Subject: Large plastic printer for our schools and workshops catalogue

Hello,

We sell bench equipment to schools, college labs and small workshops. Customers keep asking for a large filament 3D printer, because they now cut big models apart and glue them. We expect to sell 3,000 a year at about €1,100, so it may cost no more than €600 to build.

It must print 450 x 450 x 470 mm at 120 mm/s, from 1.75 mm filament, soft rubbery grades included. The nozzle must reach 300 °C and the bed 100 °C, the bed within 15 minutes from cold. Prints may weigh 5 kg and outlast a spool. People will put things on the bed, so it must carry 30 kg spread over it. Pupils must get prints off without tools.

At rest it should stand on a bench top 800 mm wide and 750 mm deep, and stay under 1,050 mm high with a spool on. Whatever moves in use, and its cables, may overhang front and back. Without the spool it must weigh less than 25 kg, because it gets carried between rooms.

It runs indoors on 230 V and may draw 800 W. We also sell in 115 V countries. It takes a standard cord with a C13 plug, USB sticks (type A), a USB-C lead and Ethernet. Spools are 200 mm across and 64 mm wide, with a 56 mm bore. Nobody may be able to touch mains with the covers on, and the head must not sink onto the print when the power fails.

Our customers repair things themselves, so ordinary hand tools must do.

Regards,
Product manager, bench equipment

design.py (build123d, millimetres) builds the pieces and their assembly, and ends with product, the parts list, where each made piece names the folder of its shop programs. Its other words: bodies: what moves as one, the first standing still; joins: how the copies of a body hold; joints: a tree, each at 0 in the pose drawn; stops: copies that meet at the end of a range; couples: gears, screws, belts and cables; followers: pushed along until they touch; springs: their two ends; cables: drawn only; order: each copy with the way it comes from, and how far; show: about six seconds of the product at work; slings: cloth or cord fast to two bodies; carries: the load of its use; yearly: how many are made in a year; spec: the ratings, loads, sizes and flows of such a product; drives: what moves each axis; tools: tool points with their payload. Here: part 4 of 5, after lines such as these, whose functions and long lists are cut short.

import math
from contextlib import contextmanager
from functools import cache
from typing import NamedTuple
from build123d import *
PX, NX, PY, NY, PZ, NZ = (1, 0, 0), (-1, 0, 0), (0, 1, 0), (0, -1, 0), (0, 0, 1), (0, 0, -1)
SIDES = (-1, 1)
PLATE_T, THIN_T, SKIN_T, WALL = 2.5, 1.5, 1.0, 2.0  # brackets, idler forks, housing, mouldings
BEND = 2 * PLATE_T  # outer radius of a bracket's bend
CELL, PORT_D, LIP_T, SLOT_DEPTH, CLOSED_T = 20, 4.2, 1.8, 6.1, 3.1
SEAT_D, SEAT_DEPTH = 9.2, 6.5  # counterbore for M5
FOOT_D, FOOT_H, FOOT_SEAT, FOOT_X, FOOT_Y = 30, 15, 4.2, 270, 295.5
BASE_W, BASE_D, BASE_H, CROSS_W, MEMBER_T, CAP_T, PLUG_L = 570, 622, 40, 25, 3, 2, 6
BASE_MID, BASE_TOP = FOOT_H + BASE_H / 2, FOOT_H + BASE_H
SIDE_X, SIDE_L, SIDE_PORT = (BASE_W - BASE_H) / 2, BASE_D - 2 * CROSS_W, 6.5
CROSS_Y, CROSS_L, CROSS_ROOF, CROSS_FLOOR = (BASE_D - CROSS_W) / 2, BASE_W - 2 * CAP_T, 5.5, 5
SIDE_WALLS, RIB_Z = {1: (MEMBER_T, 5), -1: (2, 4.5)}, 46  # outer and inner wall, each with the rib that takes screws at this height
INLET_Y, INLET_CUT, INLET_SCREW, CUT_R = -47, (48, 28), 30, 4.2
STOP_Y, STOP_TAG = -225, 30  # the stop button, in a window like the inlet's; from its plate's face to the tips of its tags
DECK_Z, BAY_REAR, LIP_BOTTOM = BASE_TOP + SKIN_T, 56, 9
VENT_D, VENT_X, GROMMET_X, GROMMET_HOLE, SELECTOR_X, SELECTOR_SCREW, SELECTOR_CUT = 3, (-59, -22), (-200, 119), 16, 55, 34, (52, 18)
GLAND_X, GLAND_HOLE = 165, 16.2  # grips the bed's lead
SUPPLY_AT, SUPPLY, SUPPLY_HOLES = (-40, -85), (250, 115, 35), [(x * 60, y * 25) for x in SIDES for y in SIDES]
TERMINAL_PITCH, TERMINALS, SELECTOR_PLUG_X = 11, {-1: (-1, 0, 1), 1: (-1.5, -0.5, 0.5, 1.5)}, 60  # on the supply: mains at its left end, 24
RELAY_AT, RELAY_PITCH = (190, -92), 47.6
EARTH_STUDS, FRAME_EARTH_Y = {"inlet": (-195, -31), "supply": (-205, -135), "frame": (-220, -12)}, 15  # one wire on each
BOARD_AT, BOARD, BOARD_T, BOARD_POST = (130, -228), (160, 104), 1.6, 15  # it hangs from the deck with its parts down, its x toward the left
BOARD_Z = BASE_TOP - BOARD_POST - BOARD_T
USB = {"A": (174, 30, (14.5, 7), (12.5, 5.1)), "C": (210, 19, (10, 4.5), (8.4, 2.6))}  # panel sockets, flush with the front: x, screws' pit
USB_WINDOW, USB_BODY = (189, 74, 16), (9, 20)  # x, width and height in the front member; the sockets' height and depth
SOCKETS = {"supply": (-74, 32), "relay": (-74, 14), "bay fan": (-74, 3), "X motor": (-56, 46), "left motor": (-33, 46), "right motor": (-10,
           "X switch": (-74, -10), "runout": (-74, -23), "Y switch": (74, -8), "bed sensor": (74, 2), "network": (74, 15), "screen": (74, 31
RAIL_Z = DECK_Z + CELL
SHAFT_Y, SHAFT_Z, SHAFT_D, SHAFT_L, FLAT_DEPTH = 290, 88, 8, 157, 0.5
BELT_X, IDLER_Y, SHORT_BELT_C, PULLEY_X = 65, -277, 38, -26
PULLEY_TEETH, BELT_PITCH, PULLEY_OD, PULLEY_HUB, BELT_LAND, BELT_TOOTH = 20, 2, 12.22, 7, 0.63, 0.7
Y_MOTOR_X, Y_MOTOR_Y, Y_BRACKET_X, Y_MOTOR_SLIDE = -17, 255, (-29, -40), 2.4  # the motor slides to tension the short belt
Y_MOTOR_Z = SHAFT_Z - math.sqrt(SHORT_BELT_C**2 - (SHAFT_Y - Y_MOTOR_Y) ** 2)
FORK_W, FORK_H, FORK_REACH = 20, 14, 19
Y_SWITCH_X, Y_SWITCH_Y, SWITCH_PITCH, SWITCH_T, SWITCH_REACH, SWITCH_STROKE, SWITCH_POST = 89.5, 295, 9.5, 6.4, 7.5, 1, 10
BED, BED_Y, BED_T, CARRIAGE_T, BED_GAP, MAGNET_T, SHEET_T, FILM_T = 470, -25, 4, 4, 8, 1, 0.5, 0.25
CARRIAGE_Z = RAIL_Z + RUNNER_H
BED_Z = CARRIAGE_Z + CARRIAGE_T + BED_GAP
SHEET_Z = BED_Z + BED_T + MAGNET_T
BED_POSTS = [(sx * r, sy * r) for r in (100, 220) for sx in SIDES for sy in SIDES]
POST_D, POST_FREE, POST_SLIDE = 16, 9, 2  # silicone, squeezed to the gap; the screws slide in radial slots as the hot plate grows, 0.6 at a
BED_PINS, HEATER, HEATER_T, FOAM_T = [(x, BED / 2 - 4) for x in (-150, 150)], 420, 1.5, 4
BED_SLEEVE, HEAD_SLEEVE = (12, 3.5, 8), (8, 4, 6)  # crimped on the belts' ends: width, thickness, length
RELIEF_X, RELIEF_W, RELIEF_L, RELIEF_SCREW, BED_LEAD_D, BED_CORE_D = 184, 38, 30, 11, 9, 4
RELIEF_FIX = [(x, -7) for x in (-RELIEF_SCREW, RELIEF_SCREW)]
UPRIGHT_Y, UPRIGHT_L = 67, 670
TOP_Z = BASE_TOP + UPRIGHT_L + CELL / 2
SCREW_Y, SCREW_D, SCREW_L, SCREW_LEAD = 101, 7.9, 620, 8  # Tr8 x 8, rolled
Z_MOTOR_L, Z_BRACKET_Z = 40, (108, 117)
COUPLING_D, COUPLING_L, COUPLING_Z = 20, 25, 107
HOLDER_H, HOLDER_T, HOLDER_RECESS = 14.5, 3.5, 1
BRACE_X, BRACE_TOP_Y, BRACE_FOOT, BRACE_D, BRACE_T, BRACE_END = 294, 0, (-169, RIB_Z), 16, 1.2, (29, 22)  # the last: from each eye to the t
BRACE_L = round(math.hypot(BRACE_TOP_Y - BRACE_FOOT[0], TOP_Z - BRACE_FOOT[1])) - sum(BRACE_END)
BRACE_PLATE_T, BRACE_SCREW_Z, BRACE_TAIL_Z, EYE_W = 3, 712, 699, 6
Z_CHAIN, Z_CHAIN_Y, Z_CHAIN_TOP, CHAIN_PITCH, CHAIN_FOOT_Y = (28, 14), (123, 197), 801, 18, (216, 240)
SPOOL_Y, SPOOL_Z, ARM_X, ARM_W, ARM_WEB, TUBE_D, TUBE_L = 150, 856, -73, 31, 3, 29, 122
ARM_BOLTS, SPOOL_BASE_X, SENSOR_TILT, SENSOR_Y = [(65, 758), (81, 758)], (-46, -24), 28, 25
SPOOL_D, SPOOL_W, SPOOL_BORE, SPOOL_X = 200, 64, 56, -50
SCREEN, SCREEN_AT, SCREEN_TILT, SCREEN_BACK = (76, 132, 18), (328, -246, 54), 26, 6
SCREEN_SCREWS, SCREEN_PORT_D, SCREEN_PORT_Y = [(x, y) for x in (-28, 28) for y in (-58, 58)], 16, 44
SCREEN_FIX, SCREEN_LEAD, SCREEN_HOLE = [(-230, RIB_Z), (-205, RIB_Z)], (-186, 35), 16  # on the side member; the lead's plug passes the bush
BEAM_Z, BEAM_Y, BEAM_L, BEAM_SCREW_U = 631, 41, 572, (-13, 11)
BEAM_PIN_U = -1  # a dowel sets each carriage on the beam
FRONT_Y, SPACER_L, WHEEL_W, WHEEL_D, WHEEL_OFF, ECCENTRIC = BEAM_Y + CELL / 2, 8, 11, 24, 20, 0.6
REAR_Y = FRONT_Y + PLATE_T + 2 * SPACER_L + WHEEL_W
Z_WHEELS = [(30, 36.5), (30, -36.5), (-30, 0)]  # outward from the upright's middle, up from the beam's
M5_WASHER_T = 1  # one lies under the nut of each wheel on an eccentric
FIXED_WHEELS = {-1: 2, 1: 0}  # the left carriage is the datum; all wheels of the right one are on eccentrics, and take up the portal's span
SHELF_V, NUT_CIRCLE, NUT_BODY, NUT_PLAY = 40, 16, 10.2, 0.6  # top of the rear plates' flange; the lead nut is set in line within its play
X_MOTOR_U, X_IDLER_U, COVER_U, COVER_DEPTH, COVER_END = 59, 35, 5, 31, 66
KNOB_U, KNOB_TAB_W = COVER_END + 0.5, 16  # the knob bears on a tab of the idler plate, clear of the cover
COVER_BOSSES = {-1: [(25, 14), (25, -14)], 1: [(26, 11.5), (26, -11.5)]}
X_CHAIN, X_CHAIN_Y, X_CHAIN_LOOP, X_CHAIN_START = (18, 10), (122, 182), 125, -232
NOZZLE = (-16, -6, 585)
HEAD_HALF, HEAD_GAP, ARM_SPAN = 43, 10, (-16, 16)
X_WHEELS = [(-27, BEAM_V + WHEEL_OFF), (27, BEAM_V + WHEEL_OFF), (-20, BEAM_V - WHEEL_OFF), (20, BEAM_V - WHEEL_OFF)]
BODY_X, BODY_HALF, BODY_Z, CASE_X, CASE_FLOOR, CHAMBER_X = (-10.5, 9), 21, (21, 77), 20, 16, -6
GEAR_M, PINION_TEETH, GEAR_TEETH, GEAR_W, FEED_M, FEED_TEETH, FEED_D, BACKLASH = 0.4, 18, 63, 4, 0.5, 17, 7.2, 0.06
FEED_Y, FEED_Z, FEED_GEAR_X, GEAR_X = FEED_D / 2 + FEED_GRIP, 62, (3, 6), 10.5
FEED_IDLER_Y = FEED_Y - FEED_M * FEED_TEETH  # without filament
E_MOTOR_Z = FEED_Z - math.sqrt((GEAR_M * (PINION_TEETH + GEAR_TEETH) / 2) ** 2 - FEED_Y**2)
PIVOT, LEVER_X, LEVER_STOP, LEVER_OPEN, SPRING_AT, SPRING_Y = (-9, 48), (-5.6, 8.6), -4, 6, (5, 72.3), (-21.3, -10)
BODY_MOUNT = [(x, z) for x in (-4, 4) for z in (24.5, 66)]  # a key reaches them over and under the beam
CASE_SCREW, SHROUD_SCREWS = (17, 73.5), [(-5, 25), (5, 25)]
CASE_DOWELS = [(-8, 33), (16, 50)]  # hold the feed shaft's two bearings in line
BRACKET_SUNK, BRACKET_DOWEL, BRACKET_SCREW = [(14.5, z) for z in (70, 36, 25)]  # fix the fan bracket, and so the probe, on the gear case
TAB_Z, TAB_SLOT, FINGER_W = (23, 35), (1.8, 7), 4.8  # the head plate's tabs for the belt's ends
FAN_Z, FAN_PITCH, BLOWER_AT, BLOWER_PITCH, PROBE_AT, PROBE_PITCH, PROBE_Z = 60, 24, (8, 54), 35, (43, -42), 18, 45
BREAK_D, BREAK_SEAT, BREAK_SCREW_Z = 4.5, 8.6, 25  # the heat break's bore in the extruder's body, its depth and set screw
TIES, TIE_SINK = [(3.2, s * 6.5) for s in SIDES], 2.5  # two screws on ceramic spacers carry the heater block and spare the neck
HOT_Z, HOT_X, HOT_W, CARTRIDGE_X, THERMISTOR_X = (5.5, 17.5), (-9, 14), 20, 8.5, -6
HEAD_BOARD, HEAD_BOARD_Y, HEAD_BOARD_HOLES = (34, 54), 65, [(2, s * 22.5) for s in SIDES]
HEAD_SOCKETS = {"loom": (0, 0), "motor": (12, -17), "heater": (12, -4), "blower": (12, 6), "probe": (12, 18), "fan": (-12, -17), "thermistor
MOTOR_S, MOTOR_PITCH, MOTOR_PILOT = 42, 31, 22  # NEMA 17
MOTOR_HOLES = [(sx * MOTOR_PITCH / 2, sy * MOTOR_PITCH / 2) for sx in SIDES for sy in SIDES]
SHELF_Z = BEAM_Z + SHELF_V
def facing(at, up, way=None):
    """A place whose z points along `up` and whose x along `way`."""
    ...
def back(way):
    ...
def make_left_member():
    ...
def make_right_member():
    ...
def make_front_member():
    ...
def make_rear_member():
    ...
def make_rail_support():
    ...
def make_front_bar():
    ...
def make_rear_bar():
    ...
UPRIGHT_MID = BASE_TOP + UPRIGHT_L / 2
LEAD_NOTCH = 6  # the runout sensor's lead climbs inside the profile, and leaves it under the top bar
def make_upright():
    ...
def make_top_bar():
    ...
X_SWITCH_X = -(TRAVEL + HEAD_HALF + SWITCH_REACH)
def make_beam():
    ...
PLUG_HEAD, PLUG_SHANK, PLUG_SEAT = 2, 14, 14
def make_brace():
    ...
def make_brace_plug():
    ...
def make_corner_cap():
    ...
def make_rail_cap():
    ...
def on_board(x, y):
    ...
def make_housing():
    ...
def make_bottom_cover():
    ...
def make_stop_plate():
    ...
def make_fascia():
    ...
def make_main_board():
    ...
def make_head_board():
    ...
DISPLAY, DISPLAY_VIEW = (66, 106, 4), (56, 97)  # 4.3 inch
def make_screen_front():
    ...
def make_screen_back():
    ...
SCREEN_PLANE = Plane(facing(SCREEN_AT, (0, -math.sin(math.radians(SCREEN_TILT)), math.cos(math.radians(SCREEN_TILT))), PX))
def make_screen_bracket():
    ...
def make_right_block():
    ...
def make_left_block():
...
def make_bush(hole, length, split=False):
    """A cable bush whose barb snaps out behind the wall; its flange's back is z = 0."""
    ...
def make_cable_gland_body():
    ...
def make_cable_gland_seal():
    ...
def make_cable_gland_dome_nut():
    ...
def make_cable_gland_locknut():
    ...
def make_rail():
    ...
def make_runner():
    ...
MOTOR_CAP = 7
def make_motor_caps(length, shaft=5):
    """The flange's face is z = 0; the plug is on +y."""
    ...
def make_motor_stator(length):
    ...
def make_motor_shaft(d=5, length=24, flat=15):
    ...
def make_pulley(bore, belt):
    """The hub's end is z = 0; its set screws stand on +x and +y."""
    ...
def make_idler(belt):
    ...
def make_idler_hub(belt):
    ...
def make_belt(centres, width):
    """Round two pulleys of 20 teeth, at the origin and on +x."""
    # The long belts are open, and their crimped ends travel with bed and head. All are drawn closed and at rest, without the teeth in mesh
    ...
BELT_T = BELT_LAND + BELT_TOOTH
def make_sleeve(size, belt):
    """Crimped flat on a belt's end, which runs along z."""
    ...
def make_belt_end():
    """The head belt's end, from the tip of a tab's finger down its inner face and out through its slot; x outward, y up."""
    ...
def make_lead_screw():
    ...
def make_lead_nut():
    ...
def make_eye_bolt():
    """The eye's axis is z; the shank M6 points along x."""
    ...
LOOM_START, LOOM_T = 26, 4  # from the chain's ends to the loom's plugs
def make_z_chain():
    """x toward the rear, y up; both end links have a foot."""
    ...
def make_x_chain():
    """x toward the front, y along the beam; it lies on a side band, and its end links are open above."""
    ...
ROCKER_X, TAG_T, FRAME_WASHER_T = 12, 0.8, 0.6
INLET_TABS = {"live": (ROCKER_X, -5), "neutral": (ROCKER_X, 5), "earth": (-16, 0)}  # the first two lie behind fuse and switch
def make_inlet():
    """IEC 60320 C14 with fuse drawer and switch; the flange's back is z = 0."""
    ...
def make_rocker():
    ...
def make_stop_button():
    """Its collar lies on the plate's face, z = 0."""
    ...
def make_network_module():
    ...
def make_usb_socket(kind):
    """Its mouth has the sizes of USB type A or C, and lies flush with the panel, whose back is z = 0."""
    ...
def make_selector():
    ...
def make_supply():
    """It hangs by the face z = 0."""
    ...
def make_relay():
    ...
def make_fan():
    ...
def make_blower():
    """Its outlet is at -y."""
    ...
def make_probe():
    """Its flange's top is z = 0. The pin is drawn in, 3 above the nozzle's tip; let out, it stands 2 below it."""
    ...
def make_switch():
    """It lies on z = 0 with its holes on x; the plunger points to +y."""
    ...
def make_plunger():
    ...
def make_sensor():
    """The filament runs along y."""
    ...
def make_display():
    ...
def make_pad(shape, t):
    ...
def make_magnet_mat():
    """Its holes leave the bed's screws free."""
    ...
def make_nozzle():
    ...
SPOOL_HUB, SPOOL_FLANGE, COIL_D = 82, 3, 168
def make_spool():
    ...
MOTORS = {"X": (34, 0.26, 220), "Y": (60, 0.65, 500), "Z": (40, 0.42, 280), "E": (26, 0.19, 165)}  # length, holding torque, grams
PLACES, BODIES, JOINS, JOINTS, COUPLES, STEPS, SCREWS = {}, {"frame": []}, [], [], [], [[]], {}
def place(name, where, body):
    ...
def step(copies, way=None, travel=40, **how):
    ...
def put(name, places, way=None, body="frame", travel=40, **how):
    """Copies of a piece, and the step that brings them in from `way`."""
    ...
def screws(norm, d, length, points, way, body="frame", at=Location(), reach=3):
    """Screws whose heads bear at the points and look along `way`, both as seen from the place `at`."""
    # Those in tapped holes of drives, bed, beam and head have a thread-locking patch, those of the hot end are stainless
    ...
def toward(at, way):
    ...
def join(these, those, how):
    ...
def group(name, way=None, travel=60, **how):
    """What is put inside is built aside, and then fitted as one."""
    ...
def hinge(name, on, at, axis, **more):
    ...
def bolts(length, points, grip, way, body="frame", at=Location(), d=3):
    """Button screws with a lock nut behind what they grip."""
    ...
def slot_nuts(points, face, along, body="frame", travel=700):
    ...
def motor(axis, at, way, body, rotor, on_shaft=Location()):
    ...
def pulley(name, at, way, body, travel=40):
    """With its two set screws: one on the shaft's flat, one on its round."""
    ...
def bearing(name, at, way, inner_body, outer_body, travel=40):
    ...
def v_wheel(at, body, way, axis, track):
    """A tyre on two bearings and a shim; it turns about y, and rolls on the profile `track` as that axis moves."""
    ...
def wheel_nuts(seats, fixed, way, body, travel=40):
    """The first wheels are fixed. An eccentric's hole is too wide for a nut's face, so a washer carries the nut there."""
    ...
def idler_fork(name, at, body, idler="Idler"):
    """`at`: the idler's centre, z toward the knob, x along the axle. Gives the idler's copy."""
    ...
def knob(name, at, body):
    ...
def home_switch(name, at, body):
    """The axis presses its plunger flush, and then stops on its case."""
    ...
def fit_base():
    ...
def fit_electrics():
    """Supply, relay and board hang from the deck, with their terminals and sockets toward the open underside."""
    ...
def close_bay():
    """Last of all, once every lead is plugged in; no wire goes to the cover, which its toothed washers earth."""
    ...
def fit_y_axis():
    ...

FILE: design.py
def fit_bed():
    at, top = Pos(0, BED_Y, 0), CARRIAGE_Z + CARRIAGE_T
    put("Bed spacer", [at * Pos(*p, top - (POST_FREE - BED_GAP) / 2) for p in BED_POSTS], PZ, "bed")
    edge = at * Pos(RELIEF_X, BED / 2, BED_Z)
    with group("heated plate", PZ):
        plate = put("Bed plate", at * Pos(0, 0, BED_Z), body="bed")
        heater = put("Bed heater", at * Pos(0, 0, BED_Z - HEATER_T), NZ, "bed")
        join(heater, plate + put("Insulation", at * Pos(0, 0, BED_Z - HEATER_T - FOAM_T), NZ, "bed"), "glue")
        put("Relief base", edge * Rot(0, 180, 0), NZ, "bed")
        put("Relief cap", edge, PZ, "bed")
        screws("ISO7380", 3, 10, [(*p, -RELIEF_BASE["depth"]) for p in RELIEF_FIX], NZ, "bed", edge)
        screws("TAPPING", 2.9, 16, [(*p, -RELIEF_BASE["depth"]) for p in RELIEF_JOIN], NZ, "bed", edge)
    screws("ISO10642", 4, 25, [(*p, BED_Z + BED_T) for p in BED_POSTS], PZ, "bed", at)
    for name, drop in (("Washer M4", 0), ("Lock nut M4", 0.8)):  # the nuts squeeze the posts, 90 N each, and level the plate
        put(name, [at * facing((*p, CARRIAGE_Z - drop), NZ) for p in BED_POSTS], NZ, "bed", 10)
    magnet = put("Magnet mat", at * Pos(0, 0, BED_Z + BED_T), PZ, "bed")
    join(magnet, plate, "glue")
    screws("ISO4762", 3, 4, [(*p, BED_Z + BED_T) for p in BED_PINS], PZ, "bed", at)
    with group("build surface", PZ):
        sheet = put("Print sheet", at * Pos(0, 0, SHEET_Z), body="bed")
        join(sheet, put("Print film", at * Pos(0, 0, SHEET_Z + SHEET_T), PZ, "bed"), "glue")
    join(magnet, sheet, "magnet")

def fit_extruder():
    at = Pos(NOZZLE)
    across = lambda x, y, z, way=NY: at * facing((x, y, z), PX, way)
    mesh = (0, -FEED_Y, E_MOTOR_Z - FEED_Z)
    body = put("Extruder body", at, body="head")
    _, outer = bearing("Feed bearing", at * facing((CHAMBER_X, FEED_Y, FEED_Z), NX), PX, "feed", "head")
    join(body, [outer] + put("Lever pin", across(CHAMBER_X - LEVER_PIN_SEAT, *PIVOT), PX, "head"), "press")
    join(body, put("Dowel", [across(BODY_X[1] - DOWEL_SEAT, *p) for p in CASE_DOWELS], PX, "head") + put("Inlet guide", at, PZ, "head"), "press")
    with group("lever", PX):
        lever = put("Lever", across(LEVER_X[0], 0, 0, PY), body="lever")
        with group("feed idler", PY):
            idler = put("Feed idler", across(0, FEED_IDLER_Y, FEED_Z), body="feed idler")
            put("Idler cage", across(sum(LEVER_X) / 2 - CAGE_L / 2, FEED_IDLER_Y, FEED_Z), NX, "feed idler")
        join(lever, put("Idler pin", across(LEVER_X[0] + 0.1, FEED_IDLER_Y, FEED_Z), PX, "lever"), "press")
    put("Lever spring", at * facing((SPRING_AT[0], SPRING_Y[0], SPRING_AT[1]), PY), NY, "head")
    screws("ISO7380", 3, 25, [(SPRING_AT[0], SPRING_Y[0], SPRING_AT[1])], NY, "head", at)
    with group("gear case", PX):
        case = put("Gear case", at, body="head")
        join(case, put("Dowel", at * facing((BRACKET_DOWEL[0], BRACKET_DOWEL_SEAT - BODY_HALF, BRACKET_DOWEL[1]), NY), NY, "head"), "press")
        _, outer_2 = bearing("Feed bearing", across(CASE_FLOOR, FEED_Y, FEED_Z), NX, "feed", "head")
        with group("feed motor", PX):
            parts = motor("E", at * facing((CASE_X, 0, E_MOTOR_Z), NX, NY), None, "head", "E rotor")
            pinion = put("Pinion", across(GEAR_X - 0.5, 0, E_MOTOR_Z, mesh) * Rot(0, 0, 180 / PINION_TEETH), NX, "E rotor")
        screws("ISO4762", 3, 8, [(BODY_X[1] + 7, *MOTOR_SCREW)], NX, "head", at)
        with group("feed shaft", NX):
            shaft = put("Feed shaft", across(0, FEED_Y, FEED_Z), body="feed")
            gear = put("Large gear", at * facing((GEAR_X + GEAR_W, FEED_Y, FEED_Z), NX, mesh), PX, "feed")
    join(case, [outer_2], "press")
    join(shaft, gear, "press")
    join(pinion, parts[2:], "press")
    screws("ISO4762", 3, 35, [(BODY_X[0], *p) for p in MOTOR_BOLTS], NX, "head", at)
    screws("ISO4762", 3, 25, [(BODY_X[0], *CASE_SCREW)], NX, "head", at)
    hinge("feed", "head", across(0, FEED_Y, FEED_Z).position, PX)
    hinge("lever", "head", across(0, *PIVOT).position, PX, range=[0, LEVER_OPEN])
    hinge("feed idler", "lever", across(0, FEED_IDLER_Y, FEED_Z).position, PX)
    COUPLES.append({"follows": "E rotor", "drive": "feed", "ratio": -GEAR_TEETH / PINION_TEETH, "between": pinion + gear})
    COUPLES.append({"follows": "feed idler", "drive": "feed", "ratio": -1, "between": idler + shaft})
    with group("hot end", NZ):
        heater_block = put("Heater block", at, body="head")
        put("Heat break", at, PZ, "head")
        put("Ceramic spacer", [at * Pos(*p, HOT_Z[1]) for p in TIES], PZ, "head")
        put("Nozzle", at, NZ, "head")
        for name, x, d in (("Cartridge", CARTRIDGE_X, 6), ("Thermistor", THERMISTOR_X, 3)):
            put(name, at * facing((x, -HOT_W / 2 + 0.2, HOT_MID), PY), PY, "head")
            screws("ISO4026", 3, 3, [(x, 0, HOT_MID - d / 2 - 3)], NZ, "head", at)
    screws("ISO4762", 2, 16, [(*p, HOT_Z[0] + TIE_SINK) for p in TIES], NZ, "head", at)
    screws("ISO4026", 3, 6, [(-BREAK_SHANK - 6, 0, BREAK_SCREW_Z)], NX, "head", at, reach=10)
    join(heater_block, put("Sock", at * Pos(0, 0, HOT_Z[1] + SOCK_LIP) * Rot(180, 0, 0), NZ, "head"), "snap")
    put("Fan", at * facing((FIN_X, 0, FAN_Z), NX), NX, "head")
    put("Fan cover", at * facing((FIN_X, 0, FAN_COVER_Z), NX, NY), NX, "head")
    screws("ISO7380", 3, 22, [(FIN_X - FAN_COVER["depth"], *p) for p in FAN_SCREWS], NX, "head", at)
    front = at * facing((0, -BODY_HALF, 0), NY)
    with group("probe bracket", NY):
        put("Fan bracket", front, body="head")
        put("Probe", at * Pos(*PROBE_AT, PROBE_Z), NZ, "head")
        bolts(10, [(PROBE_AT[0], PROBE_AT[1] + s * PROBE_PITCH / 2, PROBE_Z - 3) for s in SIDES], 3 + PLATE_T, NZ, "head", at)
    screws("ISO10642", 3, 8, [(*BRACKET_SUNK, PLATE_T)], PZ, "head", front)
    screws("ISO7380", 3, 8, [(*BRACKET_SCREW, PLATE_T)], PZ, "head", front)
    put("Blower", front * Pos(*BLOWER_AT, PLATE_T), NY, "head")
    screws("ISO4762", 2, 5, [(*p, PLATE_T + 3) for p in BLOWER_SCREWS], PZ, "head", front)
    put("Fan shroud", front * Pos(0, 0, PLATE_T), NY, "head")
    screws("ISO7380", 3, 30, [(*p, PLATE_T + SHROUD[2]["depth"]) for p in SHROUD_SCREWS], PZ, "head", front)
    return parts


def fit_head():
    at, rear = Pos(NOZZLE), HEAD_PLATE_Y + PLATE_T
    put("Head plate", at * facing((0, rear, 0), NY), body="head")
    for k, (x, z) in enumerate(X_WHEELS):
        put("Eccentric" if k > 1 else "Wheel spacer", at * facing((x, rear, z), PY, PX), PY, "head")
        v_wheel((NOZZLE[0] + x, BEAM_Y, NOZZLE[2] + z), "head", PY, "X", "Beam-1")
    screws("ISO7380", 5, 30, [(x, rear + SPACER_L + WHEEL_W, z) for x, z in X_WHEELS], PY, "head", at)
    wheel_nuts([at * facing((x, HEAD_PLATE_Y, z), NY) for x, z in X_WHEELS], 2, NY, "head", 10)
    put("Board spacer", [at * Pos(*p, ARM_TOP) for p in HEAD_BOARD_SCREWS], PZ, "head")
    put("Head board", at * Pos(0, HEAD_BOARD_Y, ARM_TOP + 3), PZ, "head")
    bolts(12, [(*p, ARM_TOP + 3 + BOARD_T) for p in HEAD_BOARD_SCREWS], BOARD_T + 3 + PLATE_T, PZ, "head", at)
    put("Head spacer", [at * facing((x, BODY_HALF, z), PY) for x, z in BODY_MOUNT], NY, "head")
    with group("extruder", NY):
        parts = fit_extruder()
    screws("ISO7380", 3, 16, [(x, rear, z) for x, z in BODY_MOUNT], PY, "head", at)
    return parts


def fit_beam():
    on = lambda s, u, y, v=0: (s * (SIDE_X + u), y, BEAM_Z + v)
    behind = FRONT_Y + PLATE_T
    beam = put("Beam", Pos(0, BEAM_Y, BEAM_Z), body="beam")
    with group("head", PX, 420):
        feed_motor = fit_head()
    for s, front, rear in zip(SIDES, ("Motor plate", "Idler plate"), ("Chain plate", "Nut plate")):
        slot_nuts([on(s, u, FRONT_Y) for u in BEAM_SCREW_U], PY, (s, 0, 0), "beam", 50)
        join(beam, put("Beam dowel", facing(on(s, BEAM_PIN_U, BEAM_Y - CELL / 2 + CLOSED_T), PY), PY, "beam"), "press")
        with group(front, PY):
            put(front, facing(on(s, 0, behind), NY), body="beam")
            screws("ISO7380", 5, 40, [on(s, u, FRONT_Y, v) for u, v in Z_WHEELS], NY, "beam")
            for k, (u, v) in enumerate(Z_WHEELS):
                spacer = "Wheel spacer" if k < FIXED_WHEELS[s] else "Eccentric"
                put(spacer, facing(on(s, u, behind, v), PY, PZ), PY, "beam")
                v_wheel(on(s, u, UPRIGHT_Y, v), "beam", PY, "Z", f"Upright-{1 + (s > 0)}")
                put(spacer, facing(on(s, u, REAR_Y, v), NY, PZ), PY, "beam")
            plate = put(rear, facing(on(s, 0, REAR_Y + PLATE_T), NY), PY, "beam")
            wheel_nuts([facing(on(s, u, REAR_Y + PLATE_T, v), PY) for u, v in Z_WHEELS], FIXED_WHEELS[s], PY, "beam")
            put("Lead nut", Pos(on(s, 0, SCREW_Y, SHELF_V - PLATE_T)), NZ, "beam")
            put("Washer M3", [Pos(on(s, u * NUT_CIRCLE / 2, SCREW_Y, SHELF_V)) for u in SIDES], PZ, "beam")
            screws("ISO7380", 3, 6, [on(s, u * NUT_CIRCLE / 2, SCREW_Y, SHELF_V + 0.5) for u in SIDES], PZ, "beam")
            if s < 0:
                join(plate, put("Shelf bush", facing(on(s, 0, SHELF_HOLE_Y, SHELF_V - PLATE_T), NZ), NZ, "beam"), "snap")
        screws("ISO7380", 4, 8, [on(s, u, behind) for u in BEAM_SCREW_U], PY, "beam")
    at = facing(on(-1, X_MOTOR_U, behind), NY, NX)
    parts = motor("X", at, PY, "beam", "X rotor")
    screws("ISO7380", 3, 6, [(*p, PLATE_T) for p in MOTOR_HOLES], PZ, "beam", at)
    driver = pulley("Motor pulley", at * Pos(0, 0, behind - BEAM_Y + PULLEY_HUB + 4.5) * Rot(180, 0, 0), NY, "X rotor")
    with group("beam tensioner", NY):
        wheel = idler_fork("beam idler", facing(on(1, X_IDLER_U, BEAM_Y), PX), "beam", "Narrow idler")  # its flanges keep the belt off the slots' lips
    bolts(30, [on(1, X_IDLER_U, BEAM_Y - FORK_W / 2)], FORK_W + PLATE_T, NY, "beam", d=4)  # the knob draws it along its slot, and its nut then locks it
    belt = put("Head belt", facing(on(-1, X_MOTOR_U, BEAM_Y), PY), body="beam", in_place="threaded")
    for s in SIDES:
        end = put("Belt end", facing((NOZZLE[0], BEAM_Y, NOZZLE[2]), (0, -s, 0), (s, 0, 0)), body="head", in_place="threaded")
        join(end, put("Head sleeve", facing((NOZZLE[0] + s * TAB_X, BEAM_Y, NOZZLE[2] + TAB_SLOT_Z + (TAB_SLOT[0] - BELT_T) / 2), (s, 0, 0)), (s, 0, 0), "head", 10), "crimp")
    COUPLES.append({"follows": "X rotor", "drive": "X", "ratio": -360 / (PULLEY_TEETH * BELT_PITCH), "between": driver + ["Head plate-1"], "belt": belt[0]})
    COUPLES.append({"follows": "beam idler", "drive": "X rotor", "between": [wheel] + driver, "belt": belt[0]})
    home_switch("X plunger", facing((X_SWITCH_X, BEAM_Y - CELL / 2, BEAM_Z), NY, NZ), "beam")
    screws("ISO4762", 2, 10, [(X_SWITCH_X, BEAM_Y - CELL / 2 - SWITCH_T, BEAM_Z + s * SWITCH_PITCH / 2) for s in SIDES], NY, "beam")
    for s, name in zip(SIDES, ("Motor cover", "Idler cover")):
        put(name, facing(on(s, 0, FRONT_Y), NY), NY, "beam")
        screws("TAPPING", 2.9, 9.5, [on(s, u, behind, v) for u, v in COVER_BOSSES[s]], PY, "beam")
    knob("beam knob", facing(on(1, KNOB_U, BEAM_Y), PX), "beam")
    return parts, feed_motor


def fit_portal():
    motors, rear, top = [], UPRIGHT_Y + CELL / 2, TOP_Z + CELL / 2
    for s, side in zip(SIDES, ("left", "right")):
        x, rotor = s * SIDE_X, f"{side} screw"
        put("Upright", Pos(x, UPRIGHT_Y, UPRIGHT_MID), PZ)
        screws("ISO4762", 5, 55, [(x + u * CELL / 2, UPRIGHT_Y, FOOT_H) for u in SIDES], NZ)
        at = Pos(x, SCREW_Y, BASE_TOP + Z_MOTOR_L)
        with group(f"{side} motor", PZ):
            motors.append(motor("Z", at, None, "frame", rotor))
            put("Z bracket", at, PZ)
            screws("ISO7380", 3, 6, [(*p, PLATE_T) for p in MOTOR_HOLES], PZ, at=at)
        screws("ISO7380", 4, 8, [(x, rear + PLATE_T, z) for z in Z_BRACKET_Z], PY)
        put("Coupling", Pos(x, SCREW_Y, COUPLING_Z), PZ, rotor)
    with group("beam", PZ, 220):
        x_motor, feed_motor = fit_beam()
    for k, (s, side) in enumerate(zip(SIDES, ("left", "right"))):
        at, rotor = Pos(s * SIDE_X, SCREW_Y, COUPLING_Z), f"{side} screw"
        screw = put("Lead screw", at * Pos(0, 0, COUPLING_BORES[2]), PZ, rotor, SCREW_L)  # it is screwed down through its nut, and drawn without its thread
        for way, z, tip in COUPLING_SCREWS:
            screws("ISO4026", 4, 6, [(way[0] * (tip + 6), way[1] * (tip + 6), z)], way, rotor, at)
        COUPLES.append({"follows": rotor, "drive": "Z", "ratio": -360 / SCREW_LEAD, "between": screw + [f"Lead nut-{k + 1}"], "unit": True})
        slot_nuts([(s * BASE_W / 2, UPRIGHT_Y, BRACE_SCREW_Z)], (s, 0, 0), PZ, travel=30)
    put("Top bar", Pos(0, UPRIGHT_Y, TOP_Z), PZ)
    slot_nuts([(x, UPRIGHT_Y, top) for x in SPOOL_BASE_X], PZ, NX, travel=300)
    for s, side in zip(SIDES, ("left", "right")):
        at, out = Pos(s * SIDE_X, SCREW_Y, top + HOLDER_T - HOLDER_H), (s, 0, 0)
        slot_nuts([(s * SIDE_X, UPRIGHT_Y, top)], PZ, out, travel=30)
        screws("ISO4762", 5, 25, [(s * SIDE_X + u * CELL / 2, UPRIGHT_Y, top - SEAT_DEPTH) for u in SIDES], PZ)
        with group(f"{side} holder", PZ):
            put("Screw holder", at)
            put("Screw bearing", at, NZ)  # its inner ring turns with the lead screw; both rings are drawn as one
            put("Keeper washer", at * facing((*KEEPER_SCREW, 0), NZ), NZ)
            screws("TAPPING", 2.9, 9.5, [(*KEEPER_SCREW, -0.8)], NZ, at=at)
        screws("ISO7380", 4, 8, [(*HOLDER_SCREW, HOLDER_H - HOLDER_RECESS)], PZ, at=at)
        face = BASE_W / 2 + BRACE_PLATE_T
        put("Brace plate", facing((s * BASE_W / 2 - BRACE_PLATE_T * (s < 0), UPRIGHT_Y, TOP_Z), PX, PY), out)
        screws("ISO7380", 5, 10, [(s * face, UPRIGHT_Y, TOP_Z)], out)
        screws("ISO7380", 4, 8, [(s * face, UPRIGHT_Y, BRACE_SCREW_Z)], out)
        ends = [Vector(s * BRACE_X, *BRACE_FOOT), Vector(s * BRACE_X, BRACE_TOP_Y, TOP_Z)]
        up = (ends[1] - ends[0]).normalized()
        middle = ends[0] + up * (BRACE_END[0] + BRACE_L / 2)
        for end, x in ((ends[0], BASE_W / 2), (ends[0], face), (ends[1], face)):
            put("Eye spacer", facing((s * x, end.Y, end.Z), out), out)
        with group(f"{side} brace", out):
            tube = put("Brace", facing(middle, tuple(up)))
            for end, way in zip(ends, (-up, up)):
                join(tube, put("Brace plug", facing(middle + way * (BRACE_L / 2 - PLUG_HEAD), tuple(way)), tuple(way)), "press")
                put("Thin nut M6", facing(middle + way * BRACE_L / 2, tuple(way)), tuple(way))
                put("Eye bolt", facing(end, out, tuple(-way)), tuple(way))
        screws("ISO7380", 5, 20, [(s * (BRACE_X + EYE_W / 2), end.Y, end.Z) for end in ends], out)
        put("Lock nut M5", facing((s * BASE_W / 2, BRACE_TOP_Y, TOP_Z), back(out)), back(out))
    return x_motor, motors, feed_motor


def fit_chains():
    put("Z chain", facing((-SIDE_X - Z_CHAIN[0] / 2, sum(Z_CHAIN_Y) / 2, Z_CHAIN_TOP), PX, PY), PZ)
    screws("ISO7380", 4, 8, [(-SIDE_X, y, BASE_TOP + PLATE_T) for y in CHAIN_FOOT_Y], PZ)
    bolts(10, [(-SIDE_X - u, y, SHELF_Z + PLATE_T) for u, y in Z_CHAIN_SCREWS], 2 * PLATE_T, PZ, "beam")
    put("X chain", facing((X_CHAIN_LOOP, sum(X_CHAIN_Y) / 2, SHELF_Z), PZ, NY), PZ, "beam", 25)
    bolts(10, [(-SIDE_X - u, y, SHELF_Z + 2) for u, y in X_CHAIN_SCREWS], 2 + PLATE_T, PZ, "beam")
    bolts(10, [(*p, ARM_TOP + 2) for p in HEAD_CHAIN_SCREWS], 2 + PLATE_T, PZ, "head", Pos(NOZZLE))


SENSOR_PLACE = Pos(NOZZLE[0], SENSOR_Y, TOP_Z + CELL / 2 + BEND) * Rot(90 - SENSOR_TILT, 0, 0) * Pos(0, 0, BEND)
SPOOL_LEAN = TUBE_TAPER / (TUBE_L - TUBE_LIP)  # it hangs along the tube's drafted top
SPOOL_HANG = SPOOL_Z + TUBE_D / 2 + SPOOL_LEAN * (SPOOL_X - ARM_X - ARM_WEB / 2) - SPOOL_BORE / 2


def fit_extras():
    top = TOP_Z + CELL / 2
    put("Spool base", Pos(0, 0, top), PZ)
    screws("ISO7380", 4, 8, [(x, UPRIGHT_Y, top + PLATE_T) for x in SPOOL_BASE_X], PZ)
    put("Runout sensor", SENSOR_PLACE, toward(SENSOR_PLACE, PZ))
    bolts(25, [(*p, SENSOR[2]) for p in SENSOR_SCREWS], SENSOR[2] + PLATE_T, PZ, at=SENSOR_PLACE)
    on_arm = lambda x: (ARM_X + x, SPOOL_Y, SPOOL_Z)
    with group("spool holder", path=[(-3, 0, 0), (0, 50, 0)]):
        put("Spool arm", facing(on_arm(0), PX, PY))
        tubes = [put("Spool tube", facing(on_arm(s * (ARM_WEB / 2 + TUBE_L)), (-s, 0, 0)), (s, 0, 0)) for s in SIDES]
        for s in SIDES:
            put("Washer M5", facing(on_arm(s * (ARM_WEB / 2 + 3)), (s, 0, 0)), (s, 0, 0), travel=TUBE_L)
        screws("ISO4762", 5, 20, [on_arm(-ARM_WEB / 2 - 4)], NX)
        put("Lock nut M5", facing(on_arm(ARM_WEB / 2 + 4), PX), PX, travel=TUBE_L)
    bolts(40, [(ARM_X - ARM_W / 2, *p) for p in ARM_BOLTS], ARM_W + PLATE_T, NX, d=4)
    at = facing((SPOOL_X, SPOOL_Y, SPOOL_HANG), (1, 0, SPOOL_LEAN), PY)
    spool = step([place("Spool", at, "frame"), place("Filament", at * Pos(0, 0, SPOOL_FLANGE), "frame")], path=[(0, 0, 6), (120, 0, 0)])
    join(spool[:1], tubes[1], "rests")  # it hangs loose, and the filament turns it on the tube
    at = SCREEN_PLANE.location
    up = toward(at, PZ)
    with group("screen", PX):
        bracket = put("Screen bracket", facing((BASE_W / 2, 0, 0), PX, PY))
        join(bracket, put("Bracket bush", at * facing((0, SCREEN_PORT_Y, -PLATE_T), NZ), back(up)), "snap")
        put("Screen back", at * Pos(0, 0, SCREEN_BACK) * Rot(0, 180, 0), up)
        with group("screen front", up):
            join(put("Screen front", at * Pos(0, 0, SCREEN_BACK)), put("Display", at * Pos(0, 0, SCREEN[2] - WALL), back(up)), "glue")
        screws("TAPPING", 2.9, 16, [(*p, -PLATE_T) for p in SCREEN_SCREWS], NZ, at=at)
    screws("ISO7380", 4, 8, [(BASE_W / 2 + PLATE_T, *p) for p in SCREEN_FIX], PX)


fit_base()
fit_electrics()
Y_MOTOR = fit_y_axis()
fit_bed()
X_MOTOR, Z_MOTORS, E_MOTOR = fit_portal()
fit_chains()
fit_extras()
close_bay()


# ---------------------------------------------------------------- wiring

CABLES = []


def lead(d, finish, *corners, body="frame", then=()):
    """A cable along straight runs between the corners, with bends of five diameters; `then`: further points on other bodies."""
    spots, through = [Vector(p) for p in corners], []
    runs = [b - a for a, b in zip(spots, spots[1:])]
    wanted = [0, *[5 * d * math.tan(math.radians(a.get_angle(b)) / 2) for a, b in zip(runs, runs[1:])], 0]
    share = [min(1, run.length / (a + b)) if a + b else 1 for run, a, b in zip(runs, wanted, wanted[1:])]
    cut = [w * min(share[max(k - 1, 0):k + 1]) for k, w in enumerate(wanted)]
    for k, run in enumerate(runs):
        way = run.normalized()
        ends = [spots[k] + way * cut[k], spots[k + 1] - way * cut[k + 1]]
        through += [[body, tuple(p), tuple(way)] for p in ends[:1 + ((ends[1] - ends[0]).length > 0.5)]]
    CABLES.append({"d": d, "finish": finish if " " in finish else finish + " plastic", "through": [*through, *then]})


def pair(d, colours, *corners, body="frame", spread=(0, 0, 0)):
    """Two cores side by side; over their last two corners they part by `spread`, to two terminals."""
    for s, colour in zip(SIDES, colours):
        spots = [Vector(p) + Vector(1, 1, 1) * s * 0.45 * d for p in corners]
        lead(d, colour, *spots[:-2], *[p + Vector(spread) * s for p in spots[-2:]], body=body)


RED_BLACK, BRAIDED = ("red", "black"), ("white glass fibre",) * 2
LANE_Z = FOOT_H + 5  # signal leads lie just over the bottom cover, and pass under the power wires


def socket(name, height=LANE_Z):
    """Down from a socket of the main board."""
    return [(*on_board(*SOCKETS[name]), z) for z in (BOARD_Z, height)]


def lane(name, x, y=-25):
    """From that socket toward the rear, between supply and relay."""
    return *socket(name), (x, -140, LANE_Z), (x, y, LANE_Z)


def grommet(side, across, up, reach=25):
    """Out through the bay's rear wall."""
    return [(GROMMET_X[side > 0] + across, BAY_REAR + y, BASE_MID + up) for y in (-reach, reach)]

def wire_bay():
    tab = lambda name: [(x - BASE_W / 2, INLET_Y - INLET_TABS[name][0], BASE_MID + INLET_TABS[name][1]) for x in (34, 58)]
    terminal = lambda end, k: [(SUPPLY_AT[0] + end * (SUPPLY[0] / 2 + x), SUPPLY_AT[1] + TERMINAL_PITCH * TERMINALS[end][k], BASE_TOP - 18) for x in (-4, 20)]
    relay = lambda x, y: [(RELAY_AT[0] + 12.7 * x, RELAY_AT[1] + y * reach, BASE_TOP - 24) for reach in (26, 50)]
    earth = lambda name, x, y: [(EARTH_STUDS[name][0] + x * reach, EARTH_STUDS[name][1] + y * reach, BASE_TOP - drop) for reach, drop in ((4, 1.6), (14, 4))]
    lead(2.4, "brown", *tab("live"), *terminal(-1, 1)[::-1])
    lead(2.4, "blue", *tab("neutral"), *terminal(-1, 2)[::-1])
    lead(2.4, "green", *tab("earth"), *earth("inlet", -1, 0)[::-1])
    lead(2.4, "green", *earth("supply", 0, 1), *terminal(-1, 0)[::-1])
    lead(2.4, "green", *earth("frame", 0, 1), (-225, FRAME_EARTH_Y - 4, RIB_Z + 2), (BASE_H - BASE_W / 2 + 1.9, FRAME_EARTH_Y - 4.2, RIB_Z))
    for s in SIDES:
        plug = [(SUPPLY_AT[0] + SELECTOR_PLUG_X + 3 * s, SUPPLY_AT[1] + SUPPLY[1] / 2 + y, BASE_TOP - 10) for y in (4, 24)]
        lead(2.4, "brown", *plug, *[(SELECTOR_X + 6 * s, BAY_REAR - y, BASE_MID + 4) for y in (40, 17)])
    gland = lambda x, z: [(GLAND_X + x * spread, BAY_REAR - y, BASE_MID + z * spread) for y, spread in ((60, 2), (20, 1))]  # to the end of the bed's sleeve
    lead(BED_CORE_D, "red", *terminal(1, 3), (140, -38, 36), (relay(-1, 1)[1][0], -38, 31), relay(-1, 1)[0])
    lead(BED_CORE_D, "red", *relay(1, 1), *gland(BED_CORE_D / 2, 0.8))
    lead(BED_CORE_D, "black", *terminal(1, 2), (140, -80, 46), (155, -40, 46), *gland(-BED_CORE_D / 2, 0.8))
    # The main board's red core passes the stop button, in front of the supply
    stop = lambda s: [(x - BASE_W / 2 - PLATE_T, STOP_Y + 4 * s, BASE_MID) for x in (STOP_TAG, 86.5 - 4 * s)]
    lead(2.8, "red", *terminal(1, 0), (108, -150, 47), (-205, -150, 47), *stop(1)[::-1])
    start = [(*stop(-1), (-197, -157, 44), (40, -157, 44)), terminal(1, 1)]
    for k, colour, y in ((1, "black", -2.5), (0, "red", 2.5)):
        foot = Vector(socket("supply")[0]) + Vector(0, y, 0)
        lead(2.8, colour, *start[k], (135 + 5 * k, -150 + 6 * k, 37 - 4 * k), (208 - 7 * k, -165 + 6 * k, 30 - 4 * k), foot + Vector(0, 0, -14), foot)
    for x, colour in ((-1, "black"), (1, "red")):
        lead(1.4, colour, *[Vector(p) + Vector(x, x, 0) for p in socket("relay")], (192 + 2 * x, -190, LANE_Z), *relay(x, -1)[::-1])
    pair(1.2, RED_BLACK, *lane("bay fan", 121, 22), (-20, 28, LANE_Z), (-25, 50, BASE_MID), (VENT_X[0] + 15, 50, BASE_MID))
    lead(2, "white", *lane("bed sensor", 150, -40), *gland(0, -2.6))
    lead(3.5, "black", *socket("network"), (110, -218, LANE_Z - 2), (225, -218, LANE_Z - 2), (225, INLET_Y, BASE_MID), (BASE_W / 2 - 38, INLET_Y, BASE_MID))
    for (kind, (x, *_)), y, z in zip(USB.items(), (-262, -250), (LANE_Z, LANE_Z + 4)):
        lead(3, "black", *socket(f"USB {kind}", z), (x - 25, y, z), (x, y, z + 3), (x, -CROSS_Y + 18, BASE_MID - 2), (x, USB_BODY[1] - BASE_D / 2, BASE_MID))
    behind = lambda z: SCREEN_PLANE.from_local_coords((0, SCREEN_PORT_Y, z))
    lead(3, "black", *socket("screen"), (110, -205, LANE_Z), (212, -205, LANE_Z), (234, *SCREEN_LEAD), (SCREEN_AT[0] - 15, *SCREEN_LEAD), behind(-22), behind(SCREEN[2] - WALL - DISPLAY[2] - 5))
    edge = (RELIEF_X, BED_Y + BED / 2)
    sleeve = [["bed", (edge[0], edge[1] + y, BED_Z + z), NY] for y, z in ((RELIEF_L + 20, 0), (RELIEF_L - 3, 0))]
    lead(BED_LEAD_D, "black", gland(0, 0)[1], (GLAND_X, 130, BASE_MID), (174, 200, 42), (174, 270, 62), (174, 315, 62), then=[["bed", (RELIEF_X - 4, edge[1] + 225, 92), PZ], *sleeve])
    for d, colour, x, z in ((BED_CORE_D, "red", -2, 0), (BED_CORE_D, "black", 2, 0), (0.9, "white", -0.5, -2.8), (0.9, "white", 0.5, -2.8)):
        under = (edge[0] + 1.8 * x, BED_Z - d / 2 - 0.1)
        lead(d, colour, (edge[0] + x, edge[1] + RELIEF_L - 3, BED_Z + z), *[(under[0], y, under[1]) for y in (edge[1] + 10, BED_Y + HEATER / 2)], body="bed")


def wire_axes():
    plug_z = BASE_TOP + MOTOR_CAP / 2
    for s, name in zip(SIDES, ("left motor", "right motor")):
        bay = lane(name, 132) if s > 0 else (*lane(name, 112, 6), (-170, 6, LANE_Z))
        lead(3, "black", *bay, *grommet(s, 2.2 if s < 0 else -3.6, -3.2 if s < 0 else -2), (s * 222, 165, 50), (s * 240, 165, plug_z + 4), (s * SIDE_X, 160, plug_z), (s * SIDE_X, SCREW_Y + MOTOR_S / 2 + 6, plug_z))
    under = (Y_MOTOR_X + MOTORS["Y"][0] - MOTOR_CAP / 2, Y_MOTOR_Y)
    lead(3, "black", *lane("Y motor", 127), *grommet(1, -3.6, 2), (under[0], 200, 24), (*under, 24), (*under, Y_MOTOR_Z - MOTOR_S / 2 - 6))
    tags = (Y_SWITCH_X, Y_SWITCH_Y + 6, RAIL_Z + SWITCH_POST + SWITCH_T / 2)
    pair(1, ("black", "black"), *lane("Y switch", 137), *grommet(1, -1.3, 4.3), (107, 275, 45), (107, 277, tags[2]), (107, 310, tags[2]), (tags[0], 310, tags[2]), tags, spread=(7.5, 0, 0))
    plug = lambda x: (SENSOR_PLACE * Pos(SENSOR[0] / 2 + x, 10, 11)).position
    slot, notch_z = BASE_TOP - 3.8, BASE_TOP + UPRIGHT_L - LEAD_NOTCH / 2
    climb = [(-SIDE_X, y, z) for y, z in ((188, BASE_TOP + 6), (172, slot), (UPRIGHT_Y, slot), (UPRIGHT_Y, notch_z), (UPRIGHT_Y + 18, notch_z))]  # in the side member's slot, and up the upright's hollow
    lead(2, "black", *lane("runout", 116, 10), (-165, 10, LANE_Z), *grommet(-1, 4.6, 0), (-210, 150, 50), (-235, 184, BASE_TOP + 8), *climb,
         (-240, 85, TOP_Z - 13), (-236, 85, TOP_Z), (-215, UPRIGHT_Y + 5.8, TOP_Z), (15, UPRIGHT_Y + 5.8, TOP_Z), (42, 90, TOP_Z), (42, 90, TOP_Z + 22), plug(26), plug(8))
    for name, d, x, way in (("head", 6, -6, (-2.6, 0)), ("X motor", 3, 2, (2.2, 3.2)), ("X switch", 2, 7, (1.6, 0))):
        lead(d, "black", *lane(name, 102 + x, x - 4), (-170, x - 4, LANE_Z), *grommet(-1, *way), (-215 + x, 120, 50), (-235, 135 + x, 70), (x - SIDE_X, 160, 64), (x - SIDE_X, Z_CHAIN_Y[1], 64 - d),
             (x - SIDE_X, Z_CHAIN_Y[1], BASE_TOP + LOOM_START))
    down = lambda x, y, z: [(x - SIDE_X, Z_CHAIN_Y[0] + y, SHELF_Z + LOOM_START), (x - SIDE_X, Z_CHAIN_Y[0] + y, z)]
    socket_x = (-SIDE_X - X_MOTOR_U, FRONT_Y + PLATE_T + MOTORS["X"][0] - MOTOR_CAP / 2)
    lead(3, "black", *down(-3, -2.8, 600), (-303, 112, 538), (*socket_x, 545), (*socket_x, BEAM_Z - MOTOR_S / 2 - 6), body="beam")
    pair(1, ("black", "black"), *down(-2.2, 0.7, 590), (-305, 115, 562), (-311, 80, 580), (-311, 62, BEAM_Z - 26), (-310, 38, BEAM_Z - 26), (-302, 28, BEAM_Z), (X_SWITCH_X - 6, BEAM_Y - CELL / 2 - SWITCH_T / 2, BEAM_Z), body="beam", spread=(0, 0, 7.5))
    level = SHELF_Z + X_CHAIN[0] / 2
    lead(6, "black", *down(2, -1, 630), (X_CHAIN_START - 18, X_CHAIN_Y[1], 630), (X_CHAIN_START - 18, X_CHAIN_Y[1], level), (X_CHAIN_START + LOOM_START, X_CHAIN_Y[1], level), body="beam")


def wire_head():
    at = lambda *points: [Vector(NOZZLE) + Vector(p) for p in points]
    top, chain = ARM_TOP + 3 + BOARD_T, (X_CHAIN_Y[0] - NOZZLE[1], ARM_TOP + X_CHAIN[0] / 2)
    up = lambda name, rise=12: [(HEAD_SOCKETS[name][0], HEAD_BOARD_Y + HEAD_SOCKETS[name][1], top + z) for z in (0, rise)]
    gap = BODY_HALF + HEAD_GAP / 2
    lead(LOOM_T, "black", *at(*up("loom", 22), (-28, chain[0], top + 12), (ARM_SPAN[0] + LOOM_START, *chain)), body="head")
    plug = (CASE_X + MOTORS["E"][0] - MOTOR_CAP / 2, 0)
    lead(2.6, "black", *at(*up("motor", 14), (*plug, top + 8), (*plug, E_MOTOR_Z + MOTOR_S / 2 + 6)), body="head")
    pair(1.6, BRAIDED, *at(*up("heater", 16), (17, gap, top + 12), (17, gap, 75), (10.5, gap, 45), (10.5, gap, HOT_MID), (CARTRIDGE_X, 10.2, HOT_MID)), body="head")
    pair(0.9, BRAIDED, *at(*up("thermistor", 14), (-12, gap, top + 10), (-12, gap, 75), (-10, gap, 45), (-10, gap, HOT_MID), (THERMISTOR_X, 16, HOT_MID), (THERMISTOR_X, 5.2, HOT_MID)), body="head")
    pair(1, RED_BLACK, *at(*up("fan"), (-19, gap, top + 6), (-19, gap + 1, FAN_LEAD_Z), (-19, 15, FAN_LEAD_Z)), body="head")
    pair(1, RED_BLACK, *at(*up("blower", 15), (34, 10, top + 4), (40, -33, 78), (40, -33, 58), (BLOWER_AT[0] + 19.4, -33, 58)), body="head")
    lead(2.2, "black", *at(*up("probe", 21), (HEAD_SOCKETS["probe"][0], 56, top + 21), (50, 20, top), (50, -6, 62), (50, -10, 20), (PROBE_AT[0], -24, 20), (PROBE_AT[0], PROBE_AT[1] + 6, 20)), body="head")


def thread_filament():
    inlet, outlet = [(SENSOR_PLACE * Pos(0, y, SENSOR[2] / 2)).position for y in (SENSOR[1] + 8, -14)]
    coil = (NOZZLE[0], SPOOL_Y - COIL_D / 2 * math.cos(math.radians(38)), SPOOL_HANG + COIL_D / 2 * math.sin(math.radians(38)))
    lead(1.75, "#d8dadd", coil, inlet, outlet, outlet + Vector(0, -1, -20), then=[["head", (*NOZZLE[:2], NOZZLE[2] + z), NZ] for z in (BODY_Z[1] + 10, FEED_Z + 6)])


wire_bay()
wire_axes()
wire_head()
thread_filament()


def copies(name, piece=None):
    """Every copy of a piece at its place; a screw's shape follows from its name."""
    piece = piece or make_screw(*SCREWS[name])
    return [piece.moved(where) for where in PLACES[name]]


if __name__ == "__main__":
    assembly = Compound(children=[
        *copies("Left member", make_left_member()),  # Left member
        *copies("Slot nut", make_slot_nut()),  # Slot nut
        *copies("Right member", make_right_member()),  # Right member
        *copies("Screen bush", make_bush(SCREEN_HOLE, BASE_H)),  # Screen bush
        *copies("Toothed washer", make_ring(8, 4.3, TAG_T)),  # Toothed washer
        *copies("Earth tag", make_ring(8, 4.3, TAG_T)),  # Earth tag
        *copies("Front member", make_front_member()),  # Front member
        *copies("Frame washer", make_ring(9, 5.3, FRAME_WASHER_T)),  # Frame washer
        *copies("Corner cap", make_corner_cap()),  # Corner cap
        *copies("Rear member", make_rear_member()),  # Rear member
        *copies("Foot", make_foot()),  # Foot
        *copies("Inlet", make_inlet()),  # Inlet
        *copies("Rocker", make_rocker()),  # Rocker
        *copies("Network module", make_network_module()),  # Network module
        *copies("Stop plate", make_stop_plate()),  # Stop plate
        *copies("Stop button", make_stop_button()),  # Stop button
        *copies("Stop nut", make_nut(16, 20, 3)),  # Stop nut
        *copies("Housing", make_housing()),  # Housing
        *copies("Fan", make_fan()),  # Fan
        *copies("Lock nut M3", make_nut(3, 5.5, 2.4, 1.6)),  # Lock nut M3
        *copies("Voltage selector", make_selector()),  # Voltage selector
        *copies("Lock nut M4", make_nut(4, 7, 3.2, 1.8)),  # Lock nut M4
        *copies("Grommet", make_grommet()),  # Grommet
        *copies("Cable gland body", make_cable_gland_body()),  # Cable gland body
        *copies("Cable gland seal", make_cable_gland_seal()),  # Cable gland seal
        *copies("Cable gland dome nut", make_cable_gland_dome_nut()),  # Cable gland dome nut
        *copies("Cable gland locknut", make_cable_gland_locknut()),  # Cable gland locknut
        *copies("Fascia", make_fascia()),  # Fascia
        *copies("Bottom cover", make_bottom_cover()),  # Bottom cover
        *copies("Board standoff", make_ring(4.2, 3, BOARD_POST + SKIN_T)),  # Board standoff
        *copies("Deck stud", make_ring(4, 0, 12)),  # Deck stud
        *copies("Clinch nut M4", make_clinch_nut()),  # Clinch nut M4
        *copies("USB A socket", make_usb_socket("A")),  # USB A socket
        *copies("USB C socket", make_usb_socket("C")),  # USB C socket
        *copies("Supply", make_supply()),  # Supply
        *copies("Relay", make_relay()),  # Relay
        *copies("Main board", make_main_board()),  # Main board
        *copies("Washer M5", make_ring(10, 5.3, M5_WASHER_T)),  # Washer M5
        *copies("Rear bar", make_rear_bar()),  # Rear bar
        *copies("Front bar", make_front_bar()),  # Front bar
        *copies("Rail support", make_rail_support()),  # Rail support
        *copies("Rail", make_rail()),  # Rail
        *copies("Runner", make_runner()),  # Runner
        *copies("Rail cap", make_rail_cap()),  # Rail cap
        *copies("Y bracket", make_y_bracket()),  # Y bracket
        *copies("Y motor caps", make_motor_caps(MOTORS["Y"][0])),  # Y motor caps
        *copies("Y motor stator", make_motor_stator(MOTORS["Y"][0])),  # Y motor stator
        *copies("Y motor shaft", make_motor_shaft()),  # Y motor shaft
        *copies("Motor pulley", make_pulley(5, 6)),  # Motor pulley
        *copies("Cross shaft", make_cross_shaft()),  # Cross shaft
        *copies("Shaft pulley", make_pulley(SHAFT_D, 6)),  # Shaft pulley
        *copies("Left block", make_left_block()),  # Left block
        *copies("Shaft bearing inner", make_ring(10.6, 8, 5)),  # Shaft bearing inner
        *copies("Shaft bearing outer", make_ring(16, 10.7, 5)),  # Shaft bearing outer
        *copies("Shaft spacer", make_ring(10.5, 8.1, 7)),  # Shaft spacer
        *copies("Bed pulley", make_pulley(SHAFT_D, 10)),  # Bed pulley
        *copies("Right block", make_right_block()),  # Right block
        *copies("Short belt", make_belt(SHORT_BELT_C, 6)),  # Short belt
        *copies("Idler fork", make_idler_fork()),  # Idler fork
        *copies("Fork stud", make_ring(4, 0, 18)),  # Fork stud
        *copies("Idler", make_idler(10)),  # Idler
        *copies("Idler hub", make_idler_hub(10)),  # Idler hub
        *copies("Tensioner", make_tensioner()),  # Tensioner
        *copies("Knob", make_knob()),  # Knob
        *copies("Knob insert", make_ring(5, 4, 6, -6)),  # Knob insert
        *copies("Switch block", make_switch_block()),  # Switch block
        *copies("Home switch", make_switch()),  # Home switch
        *copies("Plunger", make_plunger()),  # Plunger
        *copies("Bed carriage", make_bed_carriage()),  # Bed carriage
        *copies("Striker", make_striker()),  # Striker
        *copies("Belt anchor", make_belt_anchor()),  # Belt anchor
        *copies("Bed belt", make_belt(SHAFT_Y - IDLER_Y, 10)),  # Bed belt
        *copies("Bed sleeve", make_sleeve(BED_SLEEVE, 10)),  # Bed sleeve
        *copies("Bed spacer", make_ring(POST_D, 4.2, POST_FREE)),  # Bed spacer
        *copies("Bed plate", make_bed_plate()),  # Bed plate
        *copies("Bed heater", make_pad(under_bed(), HEATER_T)),  # Bed heater
        *copies("Insulation", make_insulation()),  # Insulation
        *copies("Relief base", make_relief_base()),  # Relief base
        *copies("Relief cap", make_relief_cap()),  # Relief cap
        *copies("Washer M4", make_ring(9, 4.3, 0.8)),  # Washer M4
        *copies("Magnet mat", make_magnet_mat()),  # Magnet mat
        *copies("Print sheet", make_print_sheet()),  # Print sheet
        *copies("Print film", make_print_film()),  # Print film
        *copies("Upright", make_upright()),  # Upright
        *copies("Z motor caps", make_motor_caps(MOTORS["Z"][0])),  # Z motor caps
        *copies("Z motor stator", make_motor_stator(MOTORS["Z"][0])),  # Z motor stator
        *copies("Z motor shaft", make_motor_shaft()),  # Z motor shaft
        *copies("Z bracket", make_z_bracket()),  # Z bracket
        *copies("Coupling", make_coupling()),  # Coupling
        *copies("Beam", make_beam()),  # Beam
        *copies("Beam dowel", make_pin(20)),  # Beam dowel
        *copies("Head plate", make_head_plate()),  # Head plate
        *copies("Wheel spacer", make_ring(8, 5.1, SPACER_L)),  # Wheel spacer
        *copies("Wheel", make_wheel()),  # Wheel
        *copies("Wheel bearing inner", make_ring(8.5, 5, 5)),  # Wheel bearing inner
        *copies("Wheel bearing outer", make_ring(16, 8.6, 5)),  # Wheel bearing outer
        *copies("Wheel shim", make_ring(8, 5, 1)),  # Wheel shim
        *copies("Eccentric", make_eccentric()),  # Eccentric
        *copies("Lock nut M5", make_nut(5, 8, 4.7, 1.5)),  # Lock nut M5
        *copies("Board spacer", make_ring(6, 3.2, 3)),  # Board spacer
        *copies("Head board", make_head_board()),  # Head board
        *copies("Head spacer", make_ring(6, 3.2, HEAD_GAP)),  # Head spacer
        *copies("Extruder body", make_extruder_body()),  # Extruder body
        *copies("Feed bearing inner", make_ring(4.3, 3, 3)),  # Feed bearing inner
        *copies("Feed bearing outer", make_flanged_ring()),  # Feed bearing outer
        *copies("Lever pin", make_pin(24)),  # Lever pin
        *copies("Dowel", make_pin(8)),  # Dowel
        *copies("Inlet guide", make_inlet_guide()),  # Inlet guide
        *copies("Lever", make_lever()),  # Lever
        *copies("Feed idler", make_feed_idler()),  # Feed idler
        *copies("Idler cage", make_ring(5, 3.01, CAGE_L)),  # Idler cage
        *copies("Idler pin", make_pin(14)),  # Idler pin
        *copies("Lever spring", make_lever_spring()),  # Lever spring
        *copies("Gear case", make_gear_case()),  # Gear case
        *copies("E motor caps", make_motor_caps(MOTORS["E"][0], E_SHAFT_D)),  # E motor caps
        *copies("E motor stator", make_motor_stator(MOTORS["E"][0])),  # E motor stator
        *copies("E motor shaft", make_motor_shaft(E_SHAFT_D, 10, 0)),  # E motor shaft
        *copies("Pinion", make_pinion()),  # Pinion
        *copies("Feed shaft", make_feed_shaft()),  # Feed shaft
        *copies("Large gear", make_large_gear()),  # Large gear
        *copies("Heater block", make_heater_block()),  # Heater block
        *copies("Heat break", make_heat_break()),  # Heat break
        *copies("Ceramic spacer", make_ring(4, 2.2, BODY_Z[0] - HOT_Z[1])),  # Ceramic spacer
        *copies("Nozzle", make_nozzle()),  # Nozzle
        *copies("Cartridge", make_ring(5.96, 0, 20)),  # Cartridge
        *copies("Thermistor", make_ring(2.96, 0, 15)),  # Thermistor
        *copies("Sock", make_sock()),  # Sock
        *copies("Fan cover", make_fan_cover()),  # Fan cover
        *copies("Fan bracket", make_fan_bracket()),  # Fan bracket
        *copies("Probe", make_probe()),  # Probe
        *copies("Blower", make_blower()),  # Blower
        *copies("Fan shroud", make_fan_shroud()),  # Fan shroud
        *copies("Motor plate", make_motor_plate()),  # Motor plate
        *copies("Chain plate", make_chain_plate()),  # Chain plate
        *copies("Lead nut", make_lead_nut()),  # Lead nut
        *copies("Washer M3", make_ring(7, 3.2, 0.5)),  # Washer M3
        *copies("Shelf bush", make_bush(SHELF_HOLE, PLATE_T, split=True)),  # Shelf bush
        *copies("Idler plate", make_idler_plate()),  # Idler plate
        *copies("Nut plate", make_nut_plate()),  # Nut plate
        *copies("X motor caps", make_motor_caps(MOTORS["X"][0])),  # X motor caps
        *copies("X motor stator", make_motor_stator(MOTORS["X"][0])),  # X motor stator
        *copies("X motor shaft", make_motor_shaft()),  # X motor shaft
        *copies("Narrow idler", make_idler(6)),  # Narrow idler
        *copies("Narrow idler hub", make_idler_hub(6)),  # Narrow idler hub
        *copies("Head belt", make_belt(2 * SIDE_X + X_MOTOR_U + X_IDLER_U, 6)),  # Head belt
        *copies("Belt end", make_belt_end()),  # Belt end
        *copies("Head sleeve", make_sleeve(HEAD_SLEEVE, 6)),  # Head sleeve
        *copies("Motor cover", make_motor_cover()),  # Motor cover
        *copies("Idler cover", make_idler_cover()),  # Idler cover
        *copies("Lead screw", make_lead_screw()),  # Lead screw
        *copies("Top bar", make_top_bar()),  # Top bar
        *copies("Screw holder", make_screw_holder()),  # Screw holder
        *copies("Screw bearing", make_ring(16, 8, 5)),  # Screw bearing
        *copies("Keeper washer", make_ring(9, 3.2, 0.8)),  # Keeper washer
        *copies("Brace plate", make_brace_plate()),  # Brace plate
        *copies("Eye spacer", make_ring(9, 5.2, 3)),  # Eye spacer
        *copies("Brace", make_brace()),  # Brace
        *copies("Brace plug", make_brace_plug()),  # Brace plug
        *copies("Thin nut M6", make_nut(6, 10, 3)),  # Thin nut M6
        *copies("Eye bolt", make_eye_bolt()),  # Eye bolt
        *copies("Z chain", make_z_chain()),  # Z chain
        *copies("X chain", make_x_chain()),  # X chain
        *copies("Spool base", make_spool_base()),  # Spool base
        *copies("Runout sensor", make_sensor()),  # Runout sensor
        *copies("Spool arm", make_spool_arm()),  # Spool arm
        *copies("Spool tube", make_spool_tube()),  # Spool tube
        *copies("Spool", make_spool()),  # Spool
        *copies("Filament", make_ring(COIL_D, SPOOL_HUB, SPOOL_W - 2 * SPOOL_FLANGE)),  # Filament
        *copies("Screen bracket", make_screen_bracket()),  # Screen bracket
        *copies("Bracket bush", make_bush(SCREEN_PORT_D, PLATE_T)),  # Bracket bush
        *copies("Screen back", make_screen_back()),  # Screen back
        *copies("Screen front", make_screen_front()),  # Screen front
        *copies("Display", make_display()),  # Display
        *copies("Button screw M4x6"),  # Button screw M4x6
        *copies("Cap screw M5x16"),  # Cap screw M5x16
        *copies("Cap screw M5x10"),  # Cap screw M5x10
        *copies("Button screw M3x8"),  # Button screw M3x8
        *copies("Button screw M3x16"),  # Button screw M3x16
